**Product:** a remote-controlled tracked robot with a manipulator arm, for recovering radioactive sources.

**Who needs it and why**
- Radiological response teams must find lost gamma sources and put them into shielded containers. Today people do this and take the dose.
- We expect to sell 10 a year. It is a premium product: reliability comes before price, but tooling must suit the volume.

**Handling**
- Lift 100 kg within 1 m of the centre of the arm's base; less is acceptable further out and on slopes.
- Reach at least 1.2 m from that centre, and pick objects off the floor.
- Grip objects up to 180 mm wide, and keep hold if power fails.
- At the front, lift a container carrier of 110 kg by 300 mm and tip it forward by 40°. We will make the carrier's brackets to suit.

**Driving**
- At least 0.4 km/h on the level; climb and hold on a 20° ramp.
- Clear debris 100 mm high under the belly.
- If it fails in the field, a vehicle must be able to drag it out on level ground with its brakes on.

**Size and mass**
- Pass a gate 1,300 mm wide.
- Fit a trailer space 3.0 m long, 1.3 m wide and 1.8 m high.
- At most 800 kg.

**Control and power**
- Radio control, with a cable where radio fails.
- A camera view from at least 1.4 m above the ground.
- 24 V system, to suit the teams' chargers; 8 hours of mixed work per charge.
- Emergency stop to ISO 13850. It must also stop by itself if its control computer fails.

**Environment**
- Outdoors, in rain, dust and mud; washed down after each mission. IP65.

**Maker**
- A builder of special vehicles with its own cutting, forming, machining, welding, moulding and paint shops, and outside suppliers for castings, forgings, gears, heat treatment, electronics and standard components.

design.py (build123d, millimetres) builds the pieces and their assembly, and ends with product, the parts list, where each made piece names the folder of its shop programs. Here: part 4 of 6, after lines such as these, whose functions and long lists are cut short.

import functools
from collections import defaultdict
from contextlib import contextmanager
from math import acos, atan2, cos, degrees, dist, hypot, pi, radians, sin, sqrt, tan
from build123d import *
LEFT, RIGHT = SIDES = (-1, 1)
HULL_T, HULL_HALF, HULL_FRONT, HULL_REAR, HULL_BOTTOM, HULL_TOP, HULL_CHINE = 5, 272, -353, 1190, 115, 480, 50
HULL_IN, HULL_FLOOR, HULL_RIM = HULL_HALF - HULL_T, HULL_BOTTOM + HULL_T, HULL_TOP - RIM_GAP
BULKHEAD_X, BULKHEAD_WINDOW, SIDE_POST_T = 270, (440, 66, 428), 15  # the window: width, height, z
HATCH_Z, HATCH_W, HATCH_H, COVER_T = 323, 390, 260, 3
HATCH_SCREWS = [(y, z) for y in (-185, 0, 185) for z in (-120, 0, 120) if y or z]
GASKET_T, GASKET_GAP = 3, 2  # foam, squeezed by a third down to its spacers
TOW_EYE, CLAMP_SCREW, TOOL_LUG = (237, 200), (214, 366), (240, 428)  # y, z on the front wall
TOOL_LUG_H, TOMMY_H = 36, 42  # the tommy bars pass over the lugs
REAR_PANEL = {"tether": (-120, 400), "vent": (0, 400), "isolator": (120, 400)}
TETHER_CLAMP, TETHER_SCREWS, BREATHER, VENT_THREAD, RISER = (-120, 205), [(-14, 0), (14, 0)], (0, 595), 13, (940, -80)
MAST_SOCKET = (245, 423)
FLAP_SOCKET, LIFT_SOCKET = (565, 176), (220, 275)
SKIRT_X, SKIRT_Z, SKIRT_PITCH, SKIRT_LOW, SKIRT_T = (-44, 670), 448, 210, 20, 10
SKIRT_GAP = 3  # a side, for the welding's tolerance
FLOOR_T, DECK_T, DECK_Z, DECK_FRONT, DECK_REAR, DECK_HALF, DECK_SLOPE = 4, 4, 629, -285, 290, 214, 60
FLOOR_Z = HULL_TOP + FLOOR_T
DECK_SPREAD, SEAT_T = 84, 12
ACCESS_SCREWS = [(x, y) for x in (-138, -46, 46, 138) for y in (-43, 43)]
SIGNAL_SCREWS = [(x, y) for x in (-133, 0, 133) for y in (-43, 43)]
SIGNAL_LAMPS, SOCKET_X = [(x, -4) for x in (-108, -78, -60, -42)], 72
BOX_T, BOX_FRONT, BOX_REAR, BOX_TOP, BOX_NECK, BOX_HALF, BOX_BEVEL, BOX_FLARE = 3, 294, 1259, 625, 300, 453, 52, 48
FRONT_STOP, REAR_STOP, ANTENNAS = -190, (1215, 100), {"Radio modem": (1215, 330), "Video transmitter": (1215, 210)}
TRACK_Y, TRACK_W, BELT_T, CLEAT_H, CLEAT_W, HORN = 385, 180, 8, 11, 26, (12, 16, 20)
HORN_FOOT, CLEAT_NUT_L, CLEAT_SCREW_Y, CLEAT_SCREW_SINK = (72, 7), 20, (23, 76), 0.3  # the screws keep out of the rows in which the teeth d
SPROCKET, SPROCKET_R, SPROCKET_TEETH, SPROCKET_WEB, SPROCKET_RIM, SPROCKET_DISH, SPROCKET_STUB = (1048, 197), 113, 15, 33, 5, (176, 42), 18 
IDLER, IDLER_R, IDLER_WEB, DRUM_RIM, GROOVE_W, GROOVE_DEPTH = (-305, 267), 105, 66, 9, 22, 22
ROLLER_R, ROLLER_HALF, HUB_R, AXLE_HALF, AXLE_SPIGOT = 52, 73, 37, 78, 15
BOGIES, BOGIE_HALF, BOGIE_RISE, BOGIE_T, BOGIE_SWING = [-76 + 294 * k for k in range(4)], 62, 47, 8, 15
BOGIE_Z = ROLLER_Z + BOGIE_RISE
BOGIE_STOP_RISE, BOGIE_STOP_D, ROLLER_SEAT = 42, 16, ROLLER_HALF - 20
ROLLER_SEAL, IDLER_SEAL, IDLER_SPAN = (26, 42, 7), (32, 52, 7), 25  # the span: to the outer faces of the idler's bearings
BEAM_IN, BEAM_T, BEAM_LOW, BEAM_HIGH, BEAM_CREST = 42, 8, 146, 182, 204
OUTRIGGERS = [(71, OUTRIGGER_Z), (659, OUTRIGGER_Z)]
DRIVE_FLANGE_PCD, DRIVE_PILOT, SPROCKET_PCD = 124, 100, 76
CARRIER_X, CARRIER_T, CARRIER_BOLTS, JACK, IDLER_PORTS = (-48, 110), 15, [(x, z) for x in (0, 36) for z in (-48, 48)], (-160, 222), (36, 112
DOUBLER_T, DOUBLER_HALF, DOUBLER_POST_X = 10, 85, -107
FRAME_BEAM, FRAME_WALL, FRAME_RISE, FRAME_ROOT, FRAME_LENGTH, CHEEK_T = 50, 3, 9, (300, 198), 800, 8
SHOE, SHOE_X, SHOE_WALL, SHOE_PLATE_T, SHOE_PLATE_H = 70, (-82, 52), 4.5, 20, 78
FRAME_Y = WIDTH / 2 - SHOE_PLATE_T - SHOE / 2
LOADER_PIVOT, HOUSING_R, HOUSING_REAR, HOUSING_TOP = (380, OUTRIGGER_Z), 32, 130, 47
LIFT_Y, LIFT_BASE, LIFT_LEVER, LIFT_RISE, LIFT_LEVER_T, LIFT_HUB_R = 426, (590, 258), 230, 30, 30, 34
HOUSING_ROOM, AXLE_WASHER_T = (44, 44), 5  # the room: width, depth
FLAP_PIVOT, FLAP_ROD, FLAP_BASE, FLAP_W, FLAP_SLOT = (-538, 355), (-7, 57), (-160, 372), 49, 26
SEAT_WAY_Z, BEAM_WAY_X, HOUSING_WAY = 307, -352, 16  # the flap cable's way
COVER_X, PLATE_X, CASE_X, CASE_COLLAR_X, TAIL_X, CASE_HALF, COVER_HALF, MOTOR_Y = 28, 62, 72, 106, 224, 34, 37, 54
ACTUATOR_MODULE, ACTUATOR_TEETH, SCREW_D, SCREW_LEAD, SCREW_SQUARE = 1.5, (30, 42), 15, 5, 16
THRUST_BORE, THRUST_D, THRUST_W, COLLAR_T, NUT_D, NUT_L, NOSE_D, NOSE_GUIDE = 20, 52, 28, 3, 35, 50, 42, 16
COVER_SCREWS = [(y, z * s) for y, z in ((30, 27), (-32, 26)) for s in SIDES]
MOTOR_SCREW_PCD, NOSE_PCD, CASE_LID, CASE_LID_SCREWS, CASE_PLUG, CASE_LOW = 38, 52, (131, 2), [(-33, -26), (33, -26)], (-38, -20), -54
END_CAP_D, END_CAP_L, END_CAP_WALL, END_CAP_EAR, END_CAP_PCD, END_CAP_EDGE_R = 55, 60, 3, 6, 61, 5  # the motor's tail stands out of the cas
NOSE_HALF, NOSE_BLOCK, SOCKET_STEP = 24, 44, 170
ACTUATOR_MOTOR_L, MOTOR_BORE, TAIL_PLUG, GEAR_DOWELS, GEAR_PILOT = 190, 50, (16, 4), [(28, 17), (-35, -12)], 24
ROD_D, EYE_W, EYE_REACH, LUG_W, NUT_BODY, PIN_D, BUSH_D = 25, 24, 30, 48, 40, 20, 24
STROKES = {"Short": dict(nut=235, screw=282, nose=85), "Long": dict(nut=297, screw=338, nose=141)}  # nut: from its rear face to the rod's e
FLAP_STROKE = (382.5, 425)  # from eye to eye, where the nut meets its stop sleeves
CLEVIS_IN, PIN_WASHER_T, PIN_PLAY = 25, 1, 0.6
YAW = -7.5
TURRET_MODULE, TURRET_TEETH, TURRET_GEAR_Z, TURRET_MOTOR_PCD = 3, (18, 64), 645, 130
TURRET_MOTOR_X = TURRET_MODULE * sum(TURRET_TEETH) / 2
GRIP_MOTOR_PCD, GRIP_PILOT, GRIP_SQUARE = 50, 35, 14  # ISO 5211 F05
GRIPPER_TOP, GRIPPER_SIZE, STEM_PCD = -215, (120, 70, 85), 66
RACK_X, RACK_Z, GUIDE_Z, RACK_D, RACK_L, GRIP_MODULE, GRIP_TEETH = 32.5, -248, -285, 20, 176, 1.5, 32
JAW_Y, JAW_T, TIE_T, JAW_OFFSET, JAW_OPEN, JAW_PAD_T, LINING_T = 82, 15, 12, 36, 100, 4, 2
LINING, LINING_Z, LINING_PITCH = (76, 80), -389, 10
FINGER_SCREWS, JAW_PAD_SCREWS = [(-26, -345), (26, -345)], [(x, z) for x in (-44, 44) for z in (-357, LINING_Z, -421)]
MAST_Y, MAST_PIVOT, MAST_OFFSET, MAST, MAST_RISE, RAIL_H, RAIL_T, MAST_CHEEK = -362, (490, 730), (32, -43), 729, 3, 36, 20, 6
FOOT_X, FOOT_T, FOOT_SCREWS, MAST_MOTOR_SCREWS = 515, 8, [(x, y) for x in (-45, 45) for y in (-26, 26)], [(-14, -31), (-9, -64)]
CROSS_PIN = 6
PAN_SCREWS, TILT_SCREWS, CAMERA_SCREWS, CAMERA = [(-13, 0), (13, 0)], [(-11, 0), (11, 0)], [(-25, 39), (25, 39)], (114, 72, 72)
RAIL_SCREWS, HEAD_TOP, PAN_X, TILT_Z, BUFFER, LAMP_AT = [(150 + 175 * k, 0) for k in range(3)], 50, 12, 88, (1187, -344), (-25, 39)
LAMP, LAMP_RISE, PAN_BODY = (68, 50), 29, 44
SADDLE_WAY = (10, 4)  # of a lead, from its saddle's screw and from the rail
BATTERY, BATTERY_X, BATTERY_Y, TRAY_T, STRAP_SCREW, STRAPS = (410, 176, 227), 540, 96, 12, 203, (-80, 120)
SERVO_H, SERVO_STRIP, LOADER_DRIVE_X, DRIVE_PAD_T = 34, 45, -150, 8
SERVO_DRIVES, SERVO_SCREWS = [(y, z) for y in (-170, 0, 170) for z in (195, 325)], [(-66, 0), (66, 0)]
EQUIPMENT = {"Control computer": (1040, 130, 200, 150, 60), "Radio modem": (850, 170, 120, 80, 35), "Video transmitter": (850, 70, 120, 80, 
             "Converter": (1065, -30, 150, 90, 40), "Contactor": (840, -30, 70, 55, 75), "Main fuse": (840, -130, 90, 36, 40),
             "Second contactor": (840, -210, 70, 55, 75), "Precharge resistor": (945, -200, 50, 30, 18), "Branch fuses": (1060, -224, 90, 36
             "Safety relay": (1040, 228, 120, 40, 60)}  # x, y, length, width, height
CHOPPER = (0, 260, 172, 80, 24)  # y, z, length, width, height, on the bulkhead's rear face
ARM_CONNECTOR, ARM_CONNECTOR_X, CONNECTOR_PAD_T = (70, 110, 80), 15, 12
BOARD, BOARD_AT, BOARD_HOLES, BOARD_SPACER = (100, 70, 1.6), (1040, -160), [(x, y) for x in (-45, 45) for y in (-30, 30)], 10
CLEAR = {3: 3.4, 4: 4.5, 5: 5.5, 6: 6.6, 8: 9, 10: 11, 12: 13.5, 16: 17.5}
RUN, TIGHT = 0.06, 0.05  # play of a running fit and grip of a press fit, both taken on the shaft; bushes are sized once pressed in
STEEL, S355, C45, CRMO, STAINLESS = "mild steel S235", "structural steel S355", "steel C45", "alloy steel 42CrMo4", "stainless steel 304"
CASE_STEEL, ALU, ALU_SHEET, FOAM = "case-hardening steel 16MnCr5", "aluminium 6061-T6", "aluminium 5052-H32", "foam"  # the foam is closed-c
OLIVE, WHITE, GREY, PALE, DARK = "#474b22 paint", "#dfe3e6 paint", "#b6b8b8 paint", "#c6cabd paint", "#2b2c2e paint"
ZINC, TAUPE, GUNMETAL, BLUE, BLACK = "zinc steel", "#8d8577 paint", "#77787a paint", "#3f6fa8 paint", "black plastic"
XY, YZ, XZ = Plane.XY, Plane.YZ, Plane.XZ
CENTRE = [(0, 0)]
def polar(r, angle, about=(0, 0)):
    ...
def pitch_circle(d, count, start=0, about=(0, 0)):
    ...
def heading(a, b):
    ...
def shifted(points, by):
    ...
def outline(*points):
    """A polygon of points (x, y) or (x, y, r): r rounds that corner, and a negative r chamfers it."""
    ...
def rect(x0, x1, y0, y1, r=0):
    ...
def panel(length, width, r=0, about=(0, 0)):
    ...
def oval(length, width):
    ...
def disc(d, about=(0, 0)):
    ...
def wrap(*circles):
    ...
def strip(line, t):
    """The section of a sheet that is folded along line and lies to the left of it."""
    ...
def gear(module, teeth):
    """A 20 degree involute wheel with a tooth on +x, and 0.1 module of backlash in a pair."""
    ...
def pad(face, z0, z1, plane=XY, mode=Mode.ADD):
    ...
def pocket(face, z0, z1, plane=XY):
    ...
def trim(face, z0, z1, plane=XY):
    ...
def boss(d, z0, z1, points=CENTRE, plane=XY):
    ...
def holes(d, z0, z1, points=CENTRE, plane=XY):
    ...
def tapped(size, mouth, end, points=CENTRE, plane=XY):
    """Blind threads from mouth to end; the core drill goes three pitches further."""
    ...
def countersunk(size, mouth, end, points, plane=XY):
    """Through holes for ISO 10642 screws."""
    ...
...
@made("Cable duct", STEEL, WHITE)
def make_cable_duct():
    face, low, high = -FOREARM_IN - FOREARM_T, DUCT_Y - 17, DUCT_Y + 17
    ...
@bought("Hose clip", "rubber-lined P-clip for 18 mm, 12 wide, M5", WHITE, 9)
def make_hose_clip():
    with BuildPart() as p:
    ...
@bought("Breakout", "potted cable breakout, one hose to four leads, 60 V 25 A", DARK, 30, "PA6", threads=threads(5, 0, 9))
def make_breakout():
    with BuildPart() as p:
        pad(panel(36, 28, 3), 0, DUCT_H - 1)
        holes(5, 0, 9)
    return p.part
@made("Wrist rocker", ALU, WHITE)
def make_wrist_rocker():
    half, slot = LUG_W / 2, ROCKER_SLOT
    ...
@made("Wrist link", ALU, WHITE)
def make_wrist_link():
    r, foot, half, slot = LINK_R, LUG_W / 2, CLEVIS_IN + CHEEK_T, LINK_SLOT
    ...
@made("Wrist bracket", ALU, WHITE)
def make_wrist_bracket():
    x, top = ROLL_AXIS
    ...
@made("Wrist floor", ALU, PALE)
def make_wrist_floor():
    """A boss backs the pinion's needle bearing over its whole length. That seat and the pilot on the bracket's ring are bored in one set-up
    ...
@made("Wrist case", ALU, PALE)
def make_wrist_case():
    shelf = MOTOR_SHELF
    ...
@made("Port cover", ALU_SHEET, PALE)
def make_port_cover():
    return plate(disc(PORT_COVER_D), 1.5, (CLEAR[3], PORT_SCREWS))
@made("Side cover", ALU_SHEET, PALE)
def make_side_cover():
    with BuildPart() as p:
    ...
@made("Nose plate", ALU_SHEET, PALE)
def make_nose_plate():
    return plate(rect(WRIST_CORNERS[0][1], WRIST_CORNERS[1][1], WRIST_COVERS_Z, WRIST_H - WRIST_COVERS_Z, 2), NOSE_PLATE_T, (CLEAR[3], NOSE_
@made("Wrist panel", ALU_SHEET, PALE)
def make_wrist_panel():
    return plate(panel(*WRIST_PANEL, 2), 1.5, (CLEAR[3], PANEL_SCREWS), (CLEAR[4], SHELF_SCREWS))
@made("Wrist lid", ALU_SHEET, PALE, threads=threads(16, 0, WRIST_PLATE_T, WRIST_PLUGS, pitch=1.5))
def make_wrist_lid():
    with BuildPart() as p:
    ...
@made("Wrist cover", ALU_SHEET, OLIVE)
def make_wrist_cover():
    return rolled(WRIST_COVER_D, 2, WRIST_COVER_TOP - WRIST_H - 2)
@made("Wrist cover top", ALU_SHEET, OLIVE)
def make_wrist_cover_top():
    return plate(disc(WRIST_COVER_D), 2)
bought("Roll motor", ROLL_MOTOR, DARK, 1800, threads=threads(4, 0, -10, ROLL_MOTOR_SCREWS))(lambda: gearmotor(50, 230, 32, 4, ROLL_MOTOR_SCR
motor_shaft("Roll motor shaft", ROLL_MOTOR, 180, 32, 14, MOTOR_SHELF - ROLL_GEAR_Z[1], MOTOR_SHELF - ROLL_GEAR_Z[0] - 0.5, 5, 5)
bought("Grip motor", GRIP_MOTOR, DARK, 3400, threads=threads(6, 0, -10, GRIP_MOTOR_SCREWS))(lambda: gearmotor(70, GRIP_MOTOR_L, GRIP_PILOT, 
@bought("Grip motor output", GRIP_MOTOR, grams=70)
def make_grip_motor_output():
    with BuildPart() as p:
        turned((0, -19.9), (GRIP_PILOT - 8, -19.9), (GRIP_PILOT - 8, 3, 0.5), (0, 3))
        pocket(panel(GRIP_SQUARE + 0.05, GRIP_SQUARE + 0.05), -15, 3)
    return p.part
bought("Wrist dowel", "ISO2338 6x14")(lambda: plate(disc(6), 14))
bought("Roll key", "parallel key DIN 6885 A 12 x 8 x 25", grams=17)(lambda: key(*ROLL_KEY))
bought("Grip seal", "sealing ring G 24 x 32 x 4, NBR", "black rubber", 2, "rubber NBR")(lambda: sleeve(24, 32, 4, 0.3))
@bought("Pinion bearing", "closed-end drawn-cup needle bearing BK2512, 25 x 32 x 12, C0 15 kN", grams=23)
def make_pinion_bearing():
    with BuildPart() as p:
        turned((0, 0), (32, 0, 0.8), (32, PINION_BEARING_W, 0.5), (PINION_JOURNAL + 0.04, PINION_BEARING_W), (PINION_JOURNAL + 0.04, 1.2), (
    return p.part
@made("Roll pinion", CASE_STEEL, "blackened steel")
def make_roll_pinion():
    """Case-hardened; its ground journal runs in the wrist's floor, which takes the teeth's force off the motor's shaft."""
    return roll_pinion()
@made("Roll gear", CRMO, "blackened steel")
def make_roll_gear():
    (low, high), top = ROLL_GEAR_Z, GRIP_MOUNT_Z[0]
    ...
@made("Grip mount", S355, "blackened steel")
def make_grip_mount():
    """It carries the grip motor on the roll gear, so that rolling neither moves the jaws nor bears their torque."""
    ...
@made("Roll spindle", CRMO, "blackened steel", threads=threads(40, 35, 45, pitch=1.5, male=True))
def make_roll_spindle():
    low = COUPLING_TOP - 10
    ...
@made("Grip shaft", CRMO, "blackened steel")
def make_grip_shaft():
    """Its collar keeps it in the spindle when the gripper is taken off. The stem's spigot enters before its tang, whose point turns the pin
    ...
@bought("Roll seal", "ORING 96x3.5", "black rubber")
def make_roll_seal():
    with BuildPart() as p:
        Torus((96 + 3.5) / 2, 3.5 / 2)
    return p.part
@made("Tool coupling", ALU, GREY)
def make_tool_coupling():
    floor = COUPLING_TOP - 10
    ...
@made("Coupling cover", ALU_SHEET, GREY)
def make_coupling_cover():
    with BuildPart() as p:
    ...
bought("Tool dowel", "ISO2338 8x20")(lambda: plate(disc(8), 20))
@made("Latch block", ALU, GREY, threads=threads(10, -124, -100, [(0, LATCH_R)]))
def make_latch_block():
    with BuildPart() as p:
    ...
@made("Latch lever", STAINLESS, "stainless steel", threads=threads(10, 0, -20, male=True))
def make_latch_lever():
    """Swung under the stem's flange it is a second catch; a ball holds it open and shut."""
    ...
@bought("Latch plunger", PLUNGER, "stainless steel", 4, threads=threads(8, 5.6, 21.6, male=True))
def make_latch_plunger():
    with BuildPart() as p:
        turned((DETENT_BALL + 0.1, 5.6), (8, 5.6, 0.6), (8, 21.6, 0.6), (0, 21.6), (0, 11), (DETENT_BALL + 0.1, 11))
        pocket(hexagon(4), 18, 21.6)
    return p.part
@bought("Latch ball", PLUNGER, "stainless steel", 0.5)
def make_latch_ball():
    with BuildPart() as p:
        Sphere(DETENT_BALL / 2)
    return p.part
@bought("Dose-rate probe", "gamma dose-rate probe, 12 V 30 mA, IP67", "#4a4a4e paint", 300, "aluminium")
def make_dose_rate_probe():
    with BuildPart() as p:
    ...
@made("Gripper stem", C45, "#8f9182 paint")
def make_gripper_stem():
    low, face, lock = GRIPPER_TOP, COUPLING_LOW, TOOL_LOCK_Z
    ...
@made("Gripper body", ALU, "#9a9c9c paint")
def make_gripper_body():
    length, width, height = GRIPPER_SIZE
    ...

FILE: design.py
@made("Grip pinion", CRMO, "blackened steel")
def make_grip_pinion():
    with BuildPart() as p:
        turned((0, RACK_Z - 23), (24 - RUN, RACK_Z - 23, 0.6), (24 - RUN, RACK_Z - 10.8), (34 - RUN, RACK_Z - 10.8), (34 - RUN, GRIPPER_TOP + 10, 0.6), (GRIP_SQUARE + 6, GRIPPER_TOP + 10), (GRIP_SQUARE, GRIPPER_TOP + 7), (0, GRIPPER_TOP + 7))
        pad(gear(GRIP_MODULE, GRIP_TEETH), RACK_Z - 10.8, RACK_Z + 10)
        pocket(panel(GRIP_SQUARE + 0.05, GRIP_SQUARE + 0.05), RACK_Z - 23, GRIPPER_TOP + 10)
    return p.part


RACK_PITCH_X = RACK_X - GRIP_MODULE * GRIP_TEETH / 2  # from the rod's axis
RACK_GAPS = [JAW_Y + k * pi * GRIP_MODULE for k in range(-12, 15)]
ROD_THREADS = threads(12, 0, 18) + threads(12, RACK_L, RACK_L - 18)


def jaw_rod(gaps):
    width = lambda x: (pi / 2 + 0.05) * GRIP_MODULE / 2 + (x - RACK_PITCH_X) * tan(radians(20))
    root, top = RACK_PITCH_X - 1.25 * GRIP_MODULE, RACK_D / 2 + 1
    with BuildPart() as p:
        turned((0, 0), (RACK_D - RUN, 0, 0.6), (RACK_D - RUN, RACK_L, 0.6), (0, RACK_L))
        tapped(12, 0, 18)
        tapped(12, RACK_L, RACK_L - 18)
        if gaps:
            pocket([outline((root, z - width(root)), (top, z - width(top)), (top, z + width(top)), (root, z + width(root))) for z in gaps], -RACK_D, RACK_D, XZ)
    return p.part


@made("Jaw rack", CRMO, "chrome", threads=ROD_THREADS)
def make_jaw_rack():
    return jaw_rod(RACK_GAPS)


@made("Jaw guide", CRMO, "chrome", threads=ROD_THREADS)
def make_jaw_guide():
    return jaw_rod([])


JAW_RODS = [(RACK_X, RACK_Z), (RACK_X, GUIDE_Z)]


@made("Rod cap", CRMO, ZINC, threads=threads(12, -27, -3, male=True))
def make_rod_cap():
    with BuildPart() as p:
        turned((0, -27), (12, -27, 1), (12, -3), (9.4, -3), (9.4, 0), (33, 0), (33, 9, -3), (10, 13, -12), (0, 13))
        trim(panel(36, 30), -27, 13)  # flats for a spanner
    return p.part


JAW_STOP = RACK_L - JAW_OFFSET - JAW_OPEN - GRIPPER_SIZE[1] / 2


@made("Jaw stop", STAINLESS, "stainless steel")
def make_jaw_stop():
    """It meets the body before the pinion runs out of teeth."""
    return sleeve(RACK_D + 0.1, 30, JAW_STOP)


@made("Rod tie", S355, GUNMETAL)
def make_rod_tie():
    return plate(wrap(*[(*rod, 17) for rod in JAW_RODS]), TIE_T, (12.5, JAW_RODS))


@made("Jaw carrier", S355, GUNMETAL)
def make_jaw_carrier():
    top, knee, low = RACK_Z + 20, GUIDE_Z - 20, -366
    with BuildPart() as p:
        pad(outline((RACK_X + 21, top, 6), (RACK_X - 21, top, 6), (RACK_X - 21, knee, 8), (-46, knee, 4), (-46, low, 4), (RACK_X + 21, low, 4)), 0, JAW_T)
        holes(12.5, 0, JAW_T, JAW_RODS)
        countersunk(8, 0, JAW_T, FINGER_SCREWS)
    return p.part


FINGER_FACE = JAW_Y - JAW_OFFSET + JAW_PAD_T + LINING_T


@made("Jaw finger", ALU, GUNMETAL)
def make_jaw_finger():
    with BuildPart() as p:
        pad(outline((FINGER_FACE, -432), (FINGER_FACE + 12, -432), (JAW_Y, -366), (JAW_Y, -306), (JAW_Y - 6, -306), (FINGER_FACE, -345)), -52, 52, YZ)
        tapped(8, -JAW_Y, 16 - JAW_Y, FINGER_SCREWS, XZ)
        tapped(4, -FINGER_FACE, -FINGER_FACE - 8, JAW_PAD_SCREWS, XZ)
    return p.part


@made("Jaw pad", STAINLESS, "#96989a paint")
def make_jaw_pad():
    with BuildPart() as p:
        pad(rect(-52, 52, -431, -347, 2), 0, JAW_PAD_T)
        countersunk(4, JAW_PAD_T, 0, JAW_PAD_SCREWS)
    return p.part


def diamond_lines():
    """The ends of the lines that cross on a jaw's lining, at 45 degrees each way."""
    (width, height), reach = [(size - 4) / 2 for size in LINING], (sum(LINING) / 2 - 6) // LINING_PITCH
    ends = lambda c: [(x, x + c) for x in (max(-width, -height - c), min(width, height - c))]
    return [[(side * x, LINING_Z + y) for x, y in ends(k * LINING_PITCH)] for side in SIDES for k in range(-int(reach), int(reach) + 1)]


@made("Jaw lining", "rubber NR", "#96989a plastic")
def make_jaw_lining():
    with BuildPart() as p:
        pad(panel(*LINING, 2, (0, LINING_Z)), 0, LINING_T)
        for side in SIDES:
            pocket([Pos(*a) * Rot(0, 0, heading(a, b)) * rect(0, dist(a, b), -0.075, 0.075) for a, b in diamond_lines() if side * (b[0] - a[0]) > 0], LINING_T - 0.3, LINING_T)
    return p.part


# ---------------------------------------------------------------- camera mast
MAST_PIVOTS, MAST_GAP = [(0, 0), MAST_OFFSET], RAIL_T / 2 + 0.5


@made("Mast foot", ALU_SHEET, WHITE)
def make_mast_foot():
    return plate(panel(110, 70, 8), FOOT_T, (CLEAR[6], FOOT_SCREWS))


@made("Foot cheek", ALU_SHEET, WHITE)
def make_foot_cheek():
    low = BOX_TOP + FOOT_T - MAST_PIVOT[1]
    return plate(wrap((-4, 0, 24), (-24, low, 0), (60, low, 0), (*MAST_OFFSET, 20)), MAST_CHEEK, (PIN_D, MAST_PIVOTS), (CLEAR[5], MAST_MOTOR_SCREWS))


@made("Foot spacer", STAINLESS, "stainless steel")
def make_foot_spacer():
    return sleeve(5.5, 10, 2 * MAST_GAP)


def rail(driven):
    with BuildPart() as p:
        pad(wrap((0, 0, RAIL_H / 2), (MAST, 0, RAIL_H / 2)), 0, RAIL_T)
        bush_seat(RAIL_T / 2, [(MAST, 0)] + CENTRE * (not driven), XY.offset(RAIL_T / 2))
        holes(CLEAR[6], 0, RAIL_T, RAIL_SCREWS)
        if driven:
            holes(PIN_D, 0, RAIL_T)
            holes(CROSS_PIN, -RAIL_H, RAIL_H, [(0, RAIL_T / 2)], XZ)
    return p.part


@made("Upper rail", ALU, WHITE)
def make_upper_rail():
    return rail(driven=True)


@made("Lower rail", ALU, WHITE)
def make_lower_rail():
    return rail(driven=False)


@bought("Cable saddle", "polyamide saddle clamp for a 7 mm cable, with M6 brass insert", "white plastic", 6, "PA6", threads=threads(6, 0, 11))
def make_cable_saddle():
    with BuildPart() as p:
        pad(outline((-8, 0), (17, 0), (17, 11, 4), (-8, 11, 2)), -7, 7, YZ)
        pocket(wrap((SADDLE_WAY[0], 0, 3.6), (*SADDLE_WAY, 3.6)), -7, 7, YZ)
        holes(6, 0, 11)
    return p.part


HEAD_HALF = 32


@made("Head cheek", ALU_SHEET, WHITE)
def make_head_cheek():
    return plate(wrap((0, 0, 20), (*MAST_OFFSET, 20), (PAN_X + HEAD_HALF, HEAD_TOP - 8, 0), (PAN_X - HEAD_HALF, HEAD_TOP - 8, 0)), MAST_CHEEK, (PIN_D, MAST_PIVOTS))


@made("Head web", ALU_SHEET, WHITE)
def make_head_web():
    return plate(rect(-MAST_GAP, MAST_GAP, RAIL_H / 2 + 2, HEAD_TOP - 8), MAST_CHEEK)


@made("Head plate", ALU_SHEET, WHITE)
def make_head_plate():
    return plate(panel(2 * HEAD_HALF, 2 * (MAST_GAP + MAST_CHEEK) + 3, 2), 8, (CLEAR[5], PAN_SCREWS))


MAST_MOTOR = "worm geared motor 1200:1, self-locking, 60 Nm, 24 V 40 W, with slip clutch and absolute encoder"


@bought("Mast motor", MAST_MOTOR, BLUE, 2100, "aluminium", threads=threads(5, 0, -12, MAST_MOTOR_SCREWS))
def make_mast_motor():
    with BuildPart() as p:
        pad(wrap((-4, 0, 28), (-18, -70, 6), (4, -70, 6)), -56, 0)
        turned((0, 0), (44, 0), (44, 110, 4), (0, 110), plane=Plane((0, -48, -31), z_dir=(1, 0, 0)))
        holes(PIN_D + 0.1, -20, 0)
        holes(5, 0, -12, MAST_MOTOR_SCREWS)
    return p.part


@bought("Mast motor shaft", MAST_MOTOR, grams=70)
def make_mast_motor_shaft():
    with BuildPart() as p:
        boss(PIN_D - RUN, -19.9, PINS["Mast pin"])
        holes(CROSS_PIN, -PIN_D, PIN_D, [(0, PINS["Mast pin"] / 2)], XZ)
    return p.part


@bought("Cross pin", "ISO2338 6x35")
def make_cross_pin():
    return plate(disc(CROSS_PIN), 35)


PAN_TILT = "pan-tilt unit 24 V 12 W, two worm servo axes of 4 Nm, IP66"


@bought("Pan foot", PAN_TILT, DARK, 90, "aluminium", threads=threads(5, 0, 10, PAN_SCREWS))
def make_pan_foot():
    with BuildPart() as p:
        turned((0, 0), (36, 0), (36, 12, 1), (22, 12), (22, 40), (0, 40))
        holes(5, 0, 10, PAN_SCREWS)
    return p.part


@bought("Pan-tilt body", PAN_TILT, "#9b9da4 paint", 750, "aluminium")
def make_pan_tilt_body():
    with BuildPart() as p:
        pad(panel(PAN_BODY, PAN_BODY, 10), 24, 124)
        fillet(p.faces().sort_by(Axis.Z)[-1].edges(), 4)
        boss(12, -PAN_BODY / 2 - 4, -PAN_BODY / 2, [(0, 35)], YZ)  # its breather
        holes(22.1, 24, 40.1)
        holes(20.1, -25, -10, [(0, TILT_Z)], XZ)
    return p.part


@bought("Tilt flange", PAN_TILT, DARK, 40, "aluminium", threads=threads(4, 0, -6, TILT_SCREWS))
def make_tilt_flange():
    with BuildPart() as p:
        turned((0, -21.9), (20, -21.9), (20, -6), (34, -6), (34, 0), (0, 0))
        holes(4, -6, 0, TILT_SCREWS)
    return p.part


CRADLE_FLOOR = Plane((0, -CAMERA[2] / 2, 0), (1, 0, 0), (0, -1, 0))


@made("Camera cradle", ALU_SHEET, "#9b9da4 paint")
def make_camera_cradle():
    low = -CAMERA[2] / 2 - 3
    with BuildPart() as p:
        pad(strip([(low, 62), (low, 0), (22, 0)], 3), -36, 36, YZ)
        countersunk(4, 3, 0, TILT_SCREWS)
        holes(CLEAR[5], 0, 3, CAMERA_SCREWS, CRADLE_FLOOR)
    return p.part


@bought("Camera", "sealed zoom camera 12 V 6 W", "#8e9199 paint", 900, "aluminium", threads=threads(5, 0, -9, CAMERA_SCREWS, CRADLE_FLOOR) + threads(6, -CAMERA[2], 12 - CAMERA[2], [LAMP_AT], CRADLE_FLOOR))
def make_camera():
    length, width, height = CAMERA
    front, lens = length / 2, [(0, 3 + width / 2)]
    with BuildPart() as p:
        pad(panel(height, width, 9, lens[0]), -front, front, YZ)
        fillet(p.faces().filter_by(Axis.X).edges(), 2)
        boss(64, front, front + 5, lens, YZ)
        holes(58, front + 1, front + 5, lens, YZ)
        holes(52, front - 8, front + 1, lens, YZ)
        holes(5, 0, -9, CAMERA_SCREWS, CRADLE_FLOOR)
        holes(6, -height, 12 - height, [LAMP_AT], CRADLE_FLOOR)
    return p.part


@bought("Camera window", "toughened glass window 30 in a stepped black mount 52", "#14161c plastic", 16, "glass")
def make_camera_window():
    with BuildPart() as p:
        turned((0, 0), (51.8, 0), (51.8, 3), (42, 3), (42, 9, 1), (34, 9), (30, 4), (0, 4))
    return p.part


@bought("Lamp", "LED spot lamp 12 V 6 W, IP65, with M6 stud", "chrome", 180, "aluminium", threads=threads(6, 0, -10, male=True))
def make_lamp():
    beam = YZ.shift_origin((0, 0, LAMP_RISE))
    with BuildPart() as p:
        turned((0, -10), (6, -10, 0.5), (6, 0), (16, 0), (16, 10), (0, 10))
        loft([beam.offset(x) * oval(*[share * size for size in LAMP]) for x, share in ((-33, 0.3), (-20, 0.72), (6, 0.95))])
        pad(oval(*LAMP), 6, 22, beam)
        loft([beam.offset(x) * oval(*[share * size for size in LAMP]) for x, share in ((22, 0.88), (25, 0.66), (27, 0.25))])  # its domed lens
    return p.part


# ---------------------------------------------------------------- how it goes together
PLACES, BODIES, BENCHES = defaultdict(list), defaultdict(list, hull=[]), [[]]
JOINS, JOINTS, LOOPS, COUPLES, DRIVES, STOPS, FOLLOWERS = [], [], [], [], [], [], []
HERE, UP, DOWN = Location(), (0, 0, 1), (0, 0, -1)
FLIP = Rot(180, 0, 0)


def way(frame, direction):
    return tuple(round(v, 6) for v in (frame * Pos(*direction)).position - frame.position)


def spot(frame, point=(0, 0, 0)):
    return tuple(round(v, 4) for v in (frame * Pos(*point)).position)


def copy(piece, frame, body):
    PLACES[piece].append(frame)
    BODIES[body].append(name := f"{piece}-{len(PLACES[piece])}")
    return name


def step(names, direction, travel):
    BENCHES[-1].append({"put": names, **({"from": direction, "travel": travel} if BENCHES[-1] else {})})


def put(piece, frame, body="hull", come=UP, travel=40):
    """Places a copy, which comes from that direction of its own frame."""
    step([name := copy(piece, frame, body)], way(frame, come), travel)
    return name


def put_unit(parts, frame, come=UP, travel=40):
    """Places the parts (piece, body) or (piece, body, turn) of one bought unit together."""
    names = [copy(piece, frame * (turn[0] if turn else HERE), body) for piece, body, *turn in parts]
    step(names, way(frame, come), travel)
    return names


@contextmanager
def bench(name, frame=HERE, come=UP, travel=100, wound=False):
    """What is put inside is built aside, and then brought in as one, or, if it is a belt, laid round its wheels."""
    BENCHES.append([])
    yield
    steps = BENCHES.pop()
    BENCHES[-1].append({"group": name, "steps": steps})
    direction = {"from": way(frame, come), "travel": travel} if any("put" in s for s in BENCHES[-1]) else {}
    BENCHES[-1].append({"put": ["@" + name], **({"in_place": "wound"} if wound else direction)})

def screws(kind, d, length, frame, points=CENTRE, z=0, body="hull", travel=0):
    """Screws whose heads bear on the frame's plane at z."""
    piece = f"{kind} M{d}x{length}"
    if piece not in PIECES:
        bought(piece, f"{SCREW_KINDS[kind]} M{d}x{length}")(functools.partial(make_screw, kind, d, length))
    step([copy(piece, frame * Pos(x, y, z), body) for x, y in points], way(frame, UP), travel or length + 2)


def join(how, first, *others):
    JOINS.extend([first, other, how] for other in others)


def joint(name, on, frame, limits=None, kind="hinge", moves=None, **more):
    """A joint about or along the frame's z."""
    JOINTS.append({"name": name, "type": kind, "on": on, "moves": moves or name, "at": spot(frame), "axis": way(frame, UP), **({"range": limits} if limits else {}), **more})


def drive(name, by, rated, peak, speed, **more):
    DRIVES.append({"joint": name, "by": by, "rated": rated, "peak": peak, "speed": speed, "brake": True, **more})


def bearing(name, frame, inner, outer, come=UP, travel=40):
    return put_unit([(f"{name} inner ring", inner), (f"{name} outer ring", outer)], frame, come, travel)


def pin(name, frame, body, tight=False):
    """A headed pin along the frame's z with its washer and clip; its head is on the -z side. Where room is tight, the washer is let down from above."""
    grip = PINS[name]
    put(name, frame * Pos(0, 0, -grip / 2), body, DOWN, grip + 10)
    washer = copy("Pin washer", frame * Pos(0, 0, grip / 2), body)
    BENCHES[-1].append({"put": [washer], **({"path": [way(frame, (0, 0, 5.5)), (0, 0, 60)]} if tight else {"from": way(frame, UP), "travel": 10})})
    put("Pin clip", frame * Pos(0, 0, grip / 2 + PIN_WASHER_T + PIN_PLAY + 0.02) * Rot(0, 0, -90), body, (-1, 0, 0), 22)


def end_screw(frame, body):
    """Keeps a pinion on its motor's shaft."""
    put("Wide washer M5", frame, body, travel=10)
    screws("Button screw", 5, 10, frame, z=1.5, body=body)


def spacers(name, frame, body, come):
    inner, outer = SPACERS[name]
    for z in (inner + 0.3, -outer):
        put(name, frame * Pos(0, 0, z), body, come, 90)


def sealed(gasket_, frame, points):
    """A gasket with a spacer at each screw; returns the frame on which its cover lies."""
    put(gasket_, frame, travel=10)
    step([copy("Gasket spacer", frame * Pos(*point), "hull") for point in points], way(frame, UP), 10)
    return frame * Pos(0, 0, GASKET_GAP)


def washered(kind, length, frame, points, z, body="hull", d=10):
    step([copy(f"Washer M{d}", frame * Pos(x, y, z), body) for x, y in points], way(frame, UP), 10)
    screws(kind, d, length, frame, points, z + {10: 2, 12: 2.5}[d], body)


def panel_mounted(piece, nut_, frame, t):
    """Through a wall t thick, with its nut behind."""
    put(piece, frame, travel=50)
    put(nut_, frame * Pos(0, 0, -t) * FLIP)


def keys(piece, frame, x, z, body):
    return [put(piece, frame * Rot(0, 0, angle) * Pos(x, 0, z), body, (1, 0, 0), 12) for angle in (0, 180)]


def pair(piece, frame, inner, t, body, come=None, travel=60):
    """Two like plates, one each side of the frame's plane."""
    return [put(piece, frame * Pos(0, 0, z), body, come or (0, 0, side), travel) for side, z in ((-1, -inner - t), (1, inner))]


def elevation(y):
    """The side view at y: x rearward, y up, z to the left."""
    return Pos(0, y, 0) * Rot(90, 0, 0)


def outward(side, y, point=(0, 0)):
    """At point of the side view, y from the middle, with z pointing outward."""
    return Pos(point[0], side * y, point[1]) * Rot(-90 * side, 0, 0)


def upright(side, y, t):
    """For a plate of the side view whose inner face is y from the middle."""
    return elevation(side * y + t * (side > 0))


def seen(side, points):
    """Points of the side view, in an outward frame."""
    return [(x, -side * z) for x, z in points]


def wall(x, facing):
    """A cross wall at x whose z points forward (-1) or rearward (1); its y is up."""
    return Plane((x, 0, 0), (0, facing, 0), (facing, 0, 0)).location


NAMES = {LEFT: "left", RIGHT: "right"}
HEADS_OUT = {LEFT: Rot(0, 180, 0), RIGHT: HERE}  # for the pins of the side view
SERVOS = {name: wall(BULKHEAD_X, -1) * Pos(*point) for name, point in zip(("arm", "flaps", "wrist", "turret", "tool", "tracks"), SERVO_DRIVES)}
SERVOS["loader"] = Pos(LOADER_DRIVE_X, 0, HULL_FLOOR + DRIVE_PAD_T)


def build_hull():
    front = wall(HULL_FRONT, -1)
    pan = put("Hull pan", HERE)
    bulkhead = put("Bulkhead", wall(BULKHEAD_X, 1), come=(0, 1, 0), travel=400)
    join("weld", pan, bulkhead, put("Battery tray", Pos(BATTERY_X, 0, HULL_FLOOR), travel=400), put("Connector pad", Pos(ARM_CONNECTOR_X, 0, HULL_FLOOR), travel=400))
    join("weld", pan, put("Drive pad", SERVOS["loader"] * Pos(0, 0, -DRIVE_PAD_T), travel=400))
    join("weld", pan, *[put("Wall boss", front * Pos(*point, -HULL_T) * FLIP, travel=20) for point in both(TOW_EYE) + both(CLAMP_SCREW)])
    for side in SIDES:
        plate_ = put(f"{NAMES[side].title()} hull side", upright(side, HULL_IN, HULL_T), come=(0, 0, -side))
        jack = put("Jack block", Plane((JACK[0], side * HULL_HALF, JACK[1]), (0, 0, -side), (1, 0, 0)).location, come=(0, 1, 0))
        posts = [put(piece, upright(side, HULL_IN - SIDE_POST_T, SIDE_POST_T) * Pos(x, 0), come=(0, 0, side), travel=20)
                 for piece, x in [*[("Side post", x) for x, _ in OUTRIGGERS + [LOADER_PIVOT]], ("Stay post", DOUBLER_POST_X)]]
        with bench(f"{NAMES[side]} doubler", travel=320):
            doubler = put("Idler doubler", upright(side, HULL_IN - DOUBLER_T, DOUBLER_T))
            join("weld", doubler, *[put("Wall boss", outward(-side, DOUBLER_T - HULL_IN, point), travel=20) for point in shifted(CARRIER_BOLTS, IDLER)])
        join("weld", plate_, pan, bulkhead, jack, doubler, *posts)
        join("weld", pan, doubler, *posts)
        join("weld", doubler, posts[-1])
        join("weld", pan, put("Tool lug", Plane((HULL_FRONT, side * TOOL_LUG[0] - 10, TOOL_LUG[1]), (-1, 0, 0), (0, 1, 0)).location, come=(1, 0, 0)))
    put("Edge trim", wall(BULKHEAD_X, 1), come=DOWN, travel=12)
    for eye in both(TOW_EYE):
        put("Towing eye", front * Pos(*eye))
    for point, turn in zip(both(CLAMP_SCREW), (-40, 25)):
        frame = front * Pos(*point) * Rot(0, 0, turn)
        screw = put("Clamp screw", frame)
        join("press", screw, put("Tommy bar", frame * Pos(0, 0, TOMMY_H) * Rot(0, 90, 0), travel=90))
    rear = wall(HULL_REAR, 1)
    put("Plug", rear * Pos(*REAR_PANEL["tether"]))
    put("Tether clamp", rear * Pos(*TETHER_CLAMP))
    screws("Cap screw", 5, 30, rear * Pos(*TETHER_CLAMP), TETHER_SCREWS, 24)
    panel_mounted("Isolator", "Switch nut", rear * Pos(*REAR_PANEL["isolator"]), HULL_T)
    panel_mounted("Battery vent", "Thin nut M12", rear * Pos(*REAR_PANEL["vent"]), HULL_T)
    for side, point in [(LEFT, MAST_SOCKET)] + [(side, point) for point in (FLAP_SOCKET, LIFT_SOCKET) for side in SIDES]:
        put("Plug", outward(side, HULL_HALF, point))
    return pan


def build_track(side):
    name, middle = NAMES[side], elevation(side * TRACK_Y)
    track, idler = f"{name} track", f"{name} idler"

    # Final drive and sprocket
    axis = outward(side, HULL_HALF, SPROCKET)
    first_gap = next(on_belt((k + 0.5) * CLEAT_PITCH)[1] for k in range(CLEATS) if -10 < (on_belt((k + 0.5) * CLEAT_PITCH)[1] + 180) % 360 - 180 < 20)
    turning = axis * Rot(0, 0, -side * first_gap)
    with bench(f"{name} final drive", axis, travel=110):
        housing = put("Drive housing", axis)
        outer = bearing("Drive bearing", axis * Pos(0, 0, DRIVE_BEARINGS[1]), track, "hull")
        seal = put("Drive seal", axis * Pos(0, 0, DRIVE_SEAL))
        inner = bearing("Drive bearing", axis * Pos(0, 0, DRIVE_BEARINGS[0]), track, "hull", DOWN)
        shaft = put("Drive shaft", turning, track, travel=180)
        put("Drive lock nut", turning * Pos(0, 0, DRIVE_BEARINGS[0] - 9), track, DOWN, 80)
        join("press", shaft, outer[0], inner[0], *keys("Drive key", turning, 12.5, DRIVE_KEY_Z, track))
        join("press", housing, outer[1], inner[1], seal)
    motor = put_unit([("Track motor", "hull"), ("Track motor output", track, Rot(0, 0, -side * first_gap))], axis, DOWN, 84)
    join("press", shaft, motor[1])
    screws("Cap screw", 10, 30, axis, pitch_circle(DRIVE_FLANGE_PCD, 6), 12)
    drum = turning * Pos(0, 0, TRACK_Y - HULL_HALF)
    with bench(f"{name} sprocket", axis, travel=130):
        sprocket = put("Sprocket", drum, track)
        for tooth in TEETH:
            step(studs := [copy("Sprocket tooth", drum * tooth.location * Pos(*row, SPROCKET_R), track) for row in TOOTH_ROWS], way(drum * tooth.location, UP), 12)
            join("press", sprocket, *studs)
    washered("Hex bolt", 45, turning, pitch_circle(SPROCKET_PCD, 6), DRIVE_FLANGE + SPROCKET_WEB, track)
    joint(track, "hull", elevation(side * TRACK_Y) * Pos(*SPROCKET))
    drive(track, motor, 380, 760, 66)

    # Idler on its sliding carrier
    axis = outward(side, HULL_HALF, IDLER)
    with bench(f"{name} idler", axis, travel=60):
        carrier, axle_ = put("Idler carrier", axis), put("Idler axle", axis)
        join("weld", carrier, axle_)
    washered("Cap screw", 45, axis, CARRIER_BOLTS, CARRIER_T, d=12)
    centre = axis * Pos(0, 0, TRACK_Y - HULL_HALF)
    with bench(f"{name} idler wheel", axis, travel=150):
        wheel = put("Idler", centre, idler)
        rings = [bearing("Idler bearing", centre * turn * Pos(0, 0, IDLER_SPAN - 15), "hull", idler, travel=90) for turn in (HERE, FLIP)]
        seal = put("Idler seal", centre * FLIP * Pos(0, 0, IDLER_WEB / 2 - 0.6 - IDLER_SEAL[2]), idler, travel=70)
    join("press", axle_, *[ring[0] for ring in rings])
    put("End washer", centre * Pos(0, 0, IDLER_SPAN), travel=80)
    screws("Hex bolt", 10, 20, centre, z=IDLER_SPAN + 4)
    join("press", wheel, seal, put("Idler cap", centre * Pos(0, 0, IDLER_WEB / 2), idler, travel=70), *[ring[1] for ring in rings])
    jack = Plane((0, side * (HULL_HALF + 10), JACK[1]), (0, 0, 1), (1, 0, 0)).location
    put("Nut M10", jack * Pos(0, 0, JACK[0] + 20), travel=15)
    screws("Set screw", 10, 80, jack, z=IDLER[0] + CARRIER_X[1] + 80)
    joint(idler, "hull", middle * Pos(*IDLER))
    followers = [(idler, wheel)]

    # Track frame with its bogies
    with bench(f"{name} track frame", outward(side, 0), travel=220):
        beams = pair("Track beam", middle, BEAM_IN, BEAM_T, "hull")
        tubes = [put("Pivot tube", middle * Pos(x, BOGIE_Z), travel=130) for x in BOGIES]
        inward = lambda x, z: elevation(side * TRACK_Y) * Pos(x, z) * Rot(0, 90 - 90 * side, 0)
        stops = [put("Bogie stop", inward(x, BOGIE_Z + BOGIE_STOP_RISE), travel=110) for x in BOGIES]
        lugs = pair("Lift lug", elevation(side * LIFT_Y), CLEVIS_IN, CHEEK_T, "hull", (0, 1, 0), 200)
        outriggers = [put(piece, outward(side, HULL_HALF, point), come=DOWN, travel=240) for piece, point in zip(("Loader axle", "Outrigger", "Outrigger"), [LOADER_PIVOT] + OUTRIGGERS)]
        for part in tubes + stops + outriggers:
            join("weld", part, *beams)
        join("weld", outriggers[-1], *lugs)
        for turn in (HERE, FLIP):
            put("Beam grommet", middle * Pos(*FLAP_SOCKET) * turn * Pos(0, 0, BEAM_IN), travel=14)
        for k, (x, tube, stop) in enumerate(zip(BOGIES, tubes, stops), 1):
            bogie, pivot = f"{name} bogie {k}", middle * Pos(x, BOGIE_Z)
            join("press", tube, *[put("Pivot bush", pivot * turn * Pos(0, 0, AXLE_HALF - 4), travel=30) for turn in (HERE, FLIP)])
            put("Bogie pin", pivot, bogie, travel=170)
            window_ = put("Inner bogie plate", inward(x, BOGIE_Z) * Pos(0, 0, AXLE_HALF), bogie, travel=15)
            STOPS.extend({"joint": bogie, "at": end * BOGIE_SWING, "between": [window_, stop]} for end in SIDES)
            for end, point in zip(("front", "rear"), BOGIE_AXLES):
                roller, centre = f"{bogie} {end} roller", pivot * Pos(*point)
                with bench(roller, outward(side, 0), travel=170):
                    hub = put("Roller hub", centre, roller)
                    tyres = [put("Roller tyre", centre * turn, roller, travel=70) for turn in (HERE, FLIP)]
                    axle_ = put("Roller axle", centre, bogie, travel=170)
                    rings = [bearing("Roller bearing", centre * turn * Pos(0, 0, ROLLER_SEAT), bogie, roller, travel=30) for turn in (HERE, FLIP)]
                    seals = [put("Roller seal", centre * turn * Pos(0, 0, ROLLER_HALF - 0.6 - ROLLER_SEAL[2]), roller, travel=20) for turn in (HERE, FLIP)]
                    for turn in (HERE, FLIP):
                        put("Roller spacer", centre * turn * Pos(0, 0, ROLLER_SEAT + 12), bogie, travel=20)
                for tyre in tyres:
                    join("overmould", tyre, hub)
                join("press", hub, *seals, *[ring[1] for ring in rings])
                join("press", axle_, *[ring[0] for ring in rings])
                joint(roller, bogie, centre)
                followers.append((roller, tyre))
            put("Bogie plate", inward(x, BOGIE_Z) * Pos(0, 0, -AXLE_HALF - BOGIE_T), bogie, DOWN, 15)
            for turn in (HERE, Rot(0, 180, 0)):
                washered("Button screw", 16, pivot * turn, BOGIE_AXLES + CENTRE, AXLE_HALF + BOGIE_T, bogie)
            JOINTS.insert(0, {"name": bogie, "type": "hinge", "on": "hull", "moves": bogie, "at": spot(pivot), "axis": way(pivot, UP), "range": [-BOGIE_SWING, BOGIE_SWING], "holds_by": "load"})
        for end, point in zip(("front", "rear"), RETURN_ROLLERS):
            roller, centre = f"{name} {end} return roller", middle * Pos(*point)
            with bench(roller, centre, (0, 1, 0), 60):
                put("Return pin", centre)
                followers.append((roller, put("Return roller", centre, roller, travel=90)))
            joint(roller, "hull", centre)
            for turn in (HERE, FLIP):
                screws("Button screw", 8, 20, centre * turn, z=BEAM_IN + BEAM_T)
    screws("Cap screw", 16, 40, outward(-side, SIDE_POST_T - HULL_IN), seen(-side, OUTRIGGERS + [LOADER_PIVOT]))
    return sprocket, followers


def build_belt(side, sprocket, followers):
    name, middle = NAMES[side], elevation(side * TRACK_Y)
    with bench(f"{name} belt", wound=True):
        belt, runs = put("Track belt", middle), defaultdict(list)
        for k in range(CLEATS):
            point, angle = on_belt(k * CLEAT_PITCH, BELT_T / 2)
            runs[round(angle, 3)].append(middle * Pos(*point) * Rot(0, 0, angle - 90) * Rot(-90, 0, 0))
        for frames in runs.values():
            horns, cleats = ([copy(piece, frame, "hull") for frame in frames] for piece in ("Guide horn", "Cleat"))
            nuts = [[copy("Cleat nut", frame * Pos(*point), "hull") for point in CLEAT_NUTS] for frame in frames]
            for names in (horns, sum(nuts, []), cleats):
                step(names, way(frames[0], UP), 30)
            for edge in SIDES:
                names = [copy("Cleat screw", frame * Pos(0, edge * y, CLEAT_SCREW_SINK - BELT_T) * FLIP, "hull") for frame in frames for y in CLEAT_SCREW_Y]
                BENCHES[-1].append({"put": names, "path": [way(frames[0], (0, 0, -16)), way(frames[0], (0, edge * TRACK_W / 2, 0))]})
            for horn, two, cleat in zip(horns, nuts, cleats):
                join("overmould", cleat, horn, *two)
                join("glue", cleat, belt)
    COUPLES.extend({"follows": follower, "drive": f"{name} track", "between": [wheel, sprocket], "belt": belt} for follower, wheel in followers)


CHOPPER_AT = wall(BULKHEAD_X + HULL_T, 1) * Pos(*CHOPPER[:2]) * Rot(0, 0, 180)


def build_inside():
    put("Brake chopper", CHOPPER_AT)
    screws("Cap screw", 4, 8, CHOPPER_AT, ears(CHOPPER[2]), 3)
    for frame in SERVOS.values():
        put("Servo drive", frame)
        screws("Cap screw", 4, 10, frame, SERVO_SCREWS, 4)
    for side in SIDES:
        frame = Pos(BATTERY_X, side * BATTERY_Y, HULL_FLOOR)
        put("Battery", frame, travel=380)
        screws("Hex bolt", 8, 10, frame, POLES if side == LEFT else POLES[:1], POLE_TOP)
    put("Terminal fuse", frame * Pos(*POLES[1], POLE_TOP), travel=15)
    for x in STRAPS:
        put("Battery strap", frame := Pos(BATTERY_X + x, 0, HULL_FLOOR) * Rot(0, 0, 90), travel=380)
        screws("Cap screw", 8, 12, frame, STRAP_SCREWS, TRAY_T + 1.5)
    put("Arm connector", frame := Pos(ARM_CONNECTOR_X, 0, HULL_FLOOR + CONNECTOR_PAD_T), travel=380)
    screws("Cap screw", 6, 16, frame, CONNECTOR_SCREWS, 5)


def skirts(x, floor):
    join("weld", floor, *[put("Deck skirt", upright(side, HULL_IN - SKIRT_GAP - SKIRT_T, SKIRT_T) * Pos(x, SKIRT_Z), come=(0, -1, 0)) for side in SIDES])


def build_decks(pan):
    join("glue", put("Rim gasket", Pos(0, 0, HULL_RIM)), pan)
    with bench("front deck", travel=180):
        shell = put("Deck shell", HERE)
        seat_ = put("Turret seat", Pos(0, 0, DECK_Z - DECK_T - SEAT_T), come=DOWN, travel=160)
        floor = put("Deck floor", Pos(0, 0, HULL_TOP), come=DOWN)
        join("weld", shell, seat_, floor)
        join("press", seat_, *[put("Drum dowel", Pos(*point, DECK_Z - DECK_T - SEAT_T)) for point in DRUM_DOWELS])
        panel_mounted("Stop button", "Switch nut", STOP_FACE.location, DECK_T)
        skirts(SKIRT_X[0], floor)
        axis = Pos(TURRET_MOTOR_X, 0, DECK_Z - DECK_T - SEAT_T)
        mesh = Rot(0, 0, 180 + 180 / TURRET_TEETH[0] - YAW * TURRET_TEETH[1] / TURRET_TEETH[0])
        motor = put_unit([("Turret motor", "hull"), ("Turret motor shaft", "turret motor", mesh)], axis, DOWN, 260)
        screws("Cap screw", 8, 20, axis * FLIP, TURRET_MOTOR_SCREWS, 10)
        pinion_ = put("Turret pinion", axis * mesh * Pos(0, 0, 29), "turret motor", travel=50)
        put("End washer", axis * Pos(0, 0, 69), "turret motor", travel=10)
        screws("Hex bolt", 10, 20, axis, z=73, body="turret motor")
        joint("turret motor", "hull", axis)
        join("glue", put("Seam strip", wall(DECK_REAR, 1) * Pos(0, FLOOR_Z), travel=15), shell)
        face = sealed("Access gasket", ACCESS_FACE.location, ACCESS_SCREWS)
        cover = put("Access plate", face)
        screws("Button screw", 4, 10, face, ACCESS_SCREWS, FLOOR_T)
        join("glue", cover, put("Maker plate", face * Pos(-58, -2, FLOOR_T)), put("Type plate", face * Pos(52, -2, FLOOR_T)))
        face = sealed("Signal gasket", SIGNAL_FACE.location, SIGNAL_SCREWS)
        with bench("signal panel", face):
            put("Signal plate", face)
            step([copy("Signal lamp", face * Pos(*lamp, COVER_T), "hull") for lamp in SIGNAL_LAMPS], way(face, UP), 15)
            step([copy("Thin nut M8", face * Pos(*lamp, -4), "hull") for lamp in SIGNAL_LAMPS], way(face, DOWN), 15)
            put("Service socket", face * Pos(SOCKET_X, 0, COVER_T))
            screws("Button screw", 4, 10, face * Pos(SOCKET_X, 0) * FLIP, [(-40, 0), (40, 0)])
        screws("Button screw", 4, 10, face, SIGNAL_SCREWS, COVER_T)
    with bench("box floor", travel=70):
        skirts(SKIRT_X[1], put("Box floor", Pos(0, 0, HULL_TOP)))
    for side in SIDES:
        for x, z in SKIRT_SCREWS:  # through the front hatch and the floor's opening
            out = [(HULL_FRONT - 100 - x, 0, 0)] if x < BULKHEAD_X else [(BATTERY_X - 45 - x, 0, 0), (0, 0, 260)]
            BENCHES[-1].append({"put": [copy("Skirt shim", upright(side, HULL_IN - SKIRT_GAP, SKIRT_GAP) * Pos(x, z), "hull")], "path": [(45, 0, 0), (0, 0, -45), (0, -side * 125, 0), *out]})
        screws("Button screw", 10, 20, outward(side, HULL_HALF), seen(side, SKIRT_SCREWS))
    put("Large grommet", Pos(*RISER, HULL_TOP), travel=20)
    floor = Pos(0, 0, FLOOR_Z)
    for unit, (x, y, length, *_) in EQUIPMENT.items():
        put(unit, floor * Pos(x, y), travel=160)
        screws("Cap screw", 4, 8, floor * Pos(x, y), ears(length), 3)
    step([copy("Board spacer", floor * Pos(*hole), "hull") for hole in shifted(BOARD_HOLES, BOARD_AT)], UP, 20)
    put("Watchdog board", floor * Pos(*BOARD_AT, BOARD_SPACER), travel=150)
    screws("Cap screw", 3, 6, floor * Pos(*BOARD_AT), BOARD_HOLES, BOARD_SPACER + BOARD[2])
    frame = sealed("Box gasket", floor, BOX_SCREWS)
    with bench("box hood", travel=150):
        rim_ = put("Box frame", frame)
        front, back = put("Box front", HERE, come=(-1, 0, 0)), put("Box back", wall(BOX_REAR - BOX_T, 1))
        shell = put("Box shell", HERE, travel=150)
        facets = [put("Box facet", facet_face(side).location, come=(0, 0, side)) for side in SIDES]
        join("weld", shell, rim_, front, back, *facets, put("Mast pad", Pos(FOOT_X, MAST_Y, BOX_TOP - BOX_T - FOOT_T), come=DOWN, travel=150))
        join("weld", front, rim_, *facets)
        join("weld", back, rim_)
        panel_mounted("Breather", "Thin nut M12", wall(BOX_REAR, 1) * Pos(*BREATHER), BOX_T)
        for piece, nut_, point in (("Stop button", "Switch nut", REAR_STOP), ("Mast buffer", "Nut M6", BUFFER), *[("Antenna", "Thin nut M16", point) for point in ANTENNAS.values()]):
            panel_mounted(piece, nut_, Pos(*point, BOX_TOP), BOX_T)
    screws("Hex bolt", 5, 12, Pos(0, 0, HULL_TOP) * FLIP, BOX_SCREWS)
    hatch = sealed("Hatch gasket", wall(HULL_FRONT, -1) * Pos(0, HATCH_Z), HATCH_SCREWS)
    put("Front hatch", hatch, travel=10)
    screws("Hex bolt", 5, 10, hatch, HATCH_SCREWS, COVER_T)
    return motor, pinion_


ACTUATORS = {}
# An actuator's 14.4 Nm, through gears 30:42 and a lead of 5 at an efficiency of 0.8, push or pull 20 kN at 14 mm/s (25 kN peak). The drives of loader and flaps are set to 12 kN (15 kN peak).
# The greatest working load is the elbow's 18.5 kN: screw and thrust bearing bear 2.3 times that at rest.


def build_actuator(name, kind, frame, base, tip, on, moves, come, swing, roll=0, travel=150, stopped=False):
    """An actuator between two points of frame, rolled about its rod: its case swings on body on, and its rod's eye is pinned to body moves."""
    length, stroke = dist(base, tip), STROKES[kind]
    line = frame * Pos(*base) * Rot(0, 0, heading(base, tip))
    at = ACTUATORS[name] = line * Rot(roll, 0, 0)
    case, rod, screw, rotor = (f"{name} {part}" for part in ("actuator", "rod", "screw", "motor"))
    along = at * YZ.location
    with bench(case, frame, come, travel):
        housing = put("Actuator case", at, case)
        join("press", housing, *[put("Actuator dowel", along * Pos(*point, CASE_X - 8), case, DOWN, 12) for point in GEAR_DOWELS])
        with bench(screw, along, DOWN, 340):
            shaft, nut = put_unit([(f"{kind} roller screw", screw), (f"{kind} roller nut", rod, Pos(0, 0, length - stroke["nut"]))], along)
            put(f"{kind} push rod", along * Pos(0, 0, length - stroke["nut"] + NUT_BODY), rod, travel=220)
            sleeves = [put("Rear stop sleeve", along, case, DOWN, 120)] if stopped else []
            rings = bearing("Thrust bearing", along * Pos(0, 0, CASE_X), screw, case, DOWN, 70)
        join("press", shaft, rings[0])
        motor_at = along * Pos(MOTOR_Y, 0, CASE_X) * FLIP
        mesh = Rot(0, 0, 180 / ACTUATOR_TEETH[0])
        with bench(rotor, along, DOWN, 210):
            motor = put_unit([("Actuator motor", case), ("Actuator motor shaft", rotor, mesh)], motor_at)
            put("Gear plate", along * Pos(0, 0, PLATE_X), case, DOWN)
            screws("Countersunk screw", 4, 16, motor_at, MOTOR_SCREWS, CASE_X - PLATE_X, case)
            small = put("Actuator pinion", motor_at * mesh * Pos(0, 0, 11), rotor, travel=20)
            end_screw(motor_at * Pos(0, 0, 27), rotor)
        large = put("Actuator gear", along * Pos(0, 0, GEAR_X), screw, DOWN)
        put("Thin nut M16", along * Pos(0, 0, GEAR_X) * FLIP, screw, travel=12)
        cover = put("Lift gear cover" if roll % 180 else "Gear cover", at, case, (-1, 0, 0))
        join("press", cover, put("Lug bush", line * Pos(0, 0, -LUG_W / 2), case, travel=55))
        screws("Cap screw", 6, 50, along * FLIP, COVER_SCREWS, -COVER_X - 6, case)
        front = along * Pos(0, 0, TAIL_X)
        if stopped:
            sleeves.append(put("Front stop sleeve", along * Pos(0, 0, FLAP_NUT[1] + NUT_L), case, travel=130))
        nose_ = put(f"{kind} nose", front, case, travel=260)
        for sleeve_, bore in zip(sleeves, (housing, nose_)):
            join("glue", bore, sleeve_)
        join("press", nose_, *[put(piece, front * Pos(0, 0, stroke["nose"] - depth), case, travel=200) for piece, depth in (("Rod guide", 14), ("Rod wiper", 4))])
        screws("Cap screw", 5, 60, front, NOSE_SCREWS, NOSE_BLOCK, case)
        put("Motor plug", along * Pos(*CASE_PLUG, SOCKET_STEP), case, travel=8)
        put("Actuator end cap", front, case, travel=END_CAP_L)
        screws("Cap screw", 3, 12, along, END_CAP_SCREWS, TAIL_X + END_CAP_EAR, case, 60)
        eye = put("Rod eye", line * YZ.location * Pos(0, 0, length), rod, travel=25)
        join("press", eye, put("Eye bush", line * Pos(length, 0, -EYE_W / 2), rod, travel=30))
        lid = at * Pos(*CASE_LID, -CASE_HALF) * FLIP
        put("Actuator lid", lid, case, travel=10)
        screws("Countersunk screw", 4, 10, lid, [(x, -y) for x, y in CASE_LID_SCREWS], 3, case)
    joint(case, on, frame * Pos(*base), swing)
    ends = FLAP_STROKE if stopped else (stroke["nut"] + THRUST_X + COLLAR_T, stroke["nut"] + TAIL_X + stroke["nose"] - NOSE_GUIDE - NUT_L)
    joint(rod, case, along, [end - length for end in ends], "slide")
    joint(screw, case, along)
    joint(rotor, case, along * Pos(MOTOR_Y, 0))
    LOOPS.append({"between": [rod, moves], "at": spot(frame, tip), "axis": way(frame, UP)})
    COUPLES.append({"follows": screw, "drive": rod, "ratio": -360 / SCREW_LEAD, "between": [shaft, nut], "unit": True})
    COUPLES.append({"follows": rotor, "drive": screw, "ratio": -ACTUATOR_TEETH[1] / ACTUATOR_TEETH[0], "between": [small, large]})
    return motor


BEAMS = {side: elevation(side * FRAME_Y) * Pos(*FRAME_ROOT) * Rot(0, 0, -FRAME_RISE) for side in SIDES}


def build_lift(side):
    """One root of the loader on its axle, and the actuator that turns it; both go in before the belt."""
    name, beam_at, rod_plane = f"{NAMES[side]} lift", BEAMS[side], elevation(side * LIFT_Y)
    on_axle = functools.partial(outward, side, point=LOADER_PIVOT)
    with bench(f"{name} root", on_axle(0), travel=160):
        housing = put("Pivot housing", beam_at, "loader")
        shoe = put("Frame shoe", beam_at, "loader", (-1, 0, 0))
        lever = put("Lift lever", rod_plane * Pos(*LOADER_PIVOT) * Rot(0, 0, 180 - LIFT_RISE) * (FLIP if side == RIGHT else HERE), "loader", DOWN)
        plate_ = put("Shoe plate", beam_at * Pos(0, 0, -side * (SHOE + SHOE_PLATE_T) / 2 - SHOE_PLATE_T / 2), "loader", (0, 0, -side))
        join("weld", housing, shoe, lever, plate_)  # on a mandrel through both bores
        join("weld", shoe, lever, plate_)
        join("press", lever, put("Loader bush", on_axle(ROOT_IN) * FLIP, "loader"))
        join("press", housing, put("Loader bush", on_axle(ROOT_OUT), "loader"))
        put("Beam grommet", beam_at * YZ.location * Pos(HOUSING_WAY, 0, HOUSING_REAR - BEAM_T), "loader", travel=14)
        put("Housing lid", lid := beam_at * HOUSING_FACE.location, "loader")
        screws("Cap screw", 5, 12, lid, HOUSING_SCREWS, COVER_T, "loader")
    put("Axle washer", on_axle(AXLE_END), travel=20)
    screws("Hex bolt", 12, 25, on_axle(AXLE_END), z=AXLE_WASHER_T)
    motor = build_actuator(name, "Short", rod_plane, LIFT_BASE, LIFT_EYE, "hull", "loader", (*polar(1, 90 - LIFT_RISE), 0), [-4, 10], roll=90 * side, travel=60)
    BENCHES[-1][-1]["turn"] = {"at": spot(rod_plane, LIFT_EYE), "axis": way(rod_plane, UP), "angle": 8}  # the rod's eye is hooked into the fork, then the tail swings down between the lugs
    pin("Clevis pin", rod_plane * Pos(*LIFT_BASE) * HEADS_OUT[side], "hull")
    pin("Clevis pin", rod_plane * Pos(*LIFT_EYE) * HEADS_OUT[side] * Pos(0, 0, (FLAP_W - PINS["Clevis pin"]) / 2), "loader")
    return motor
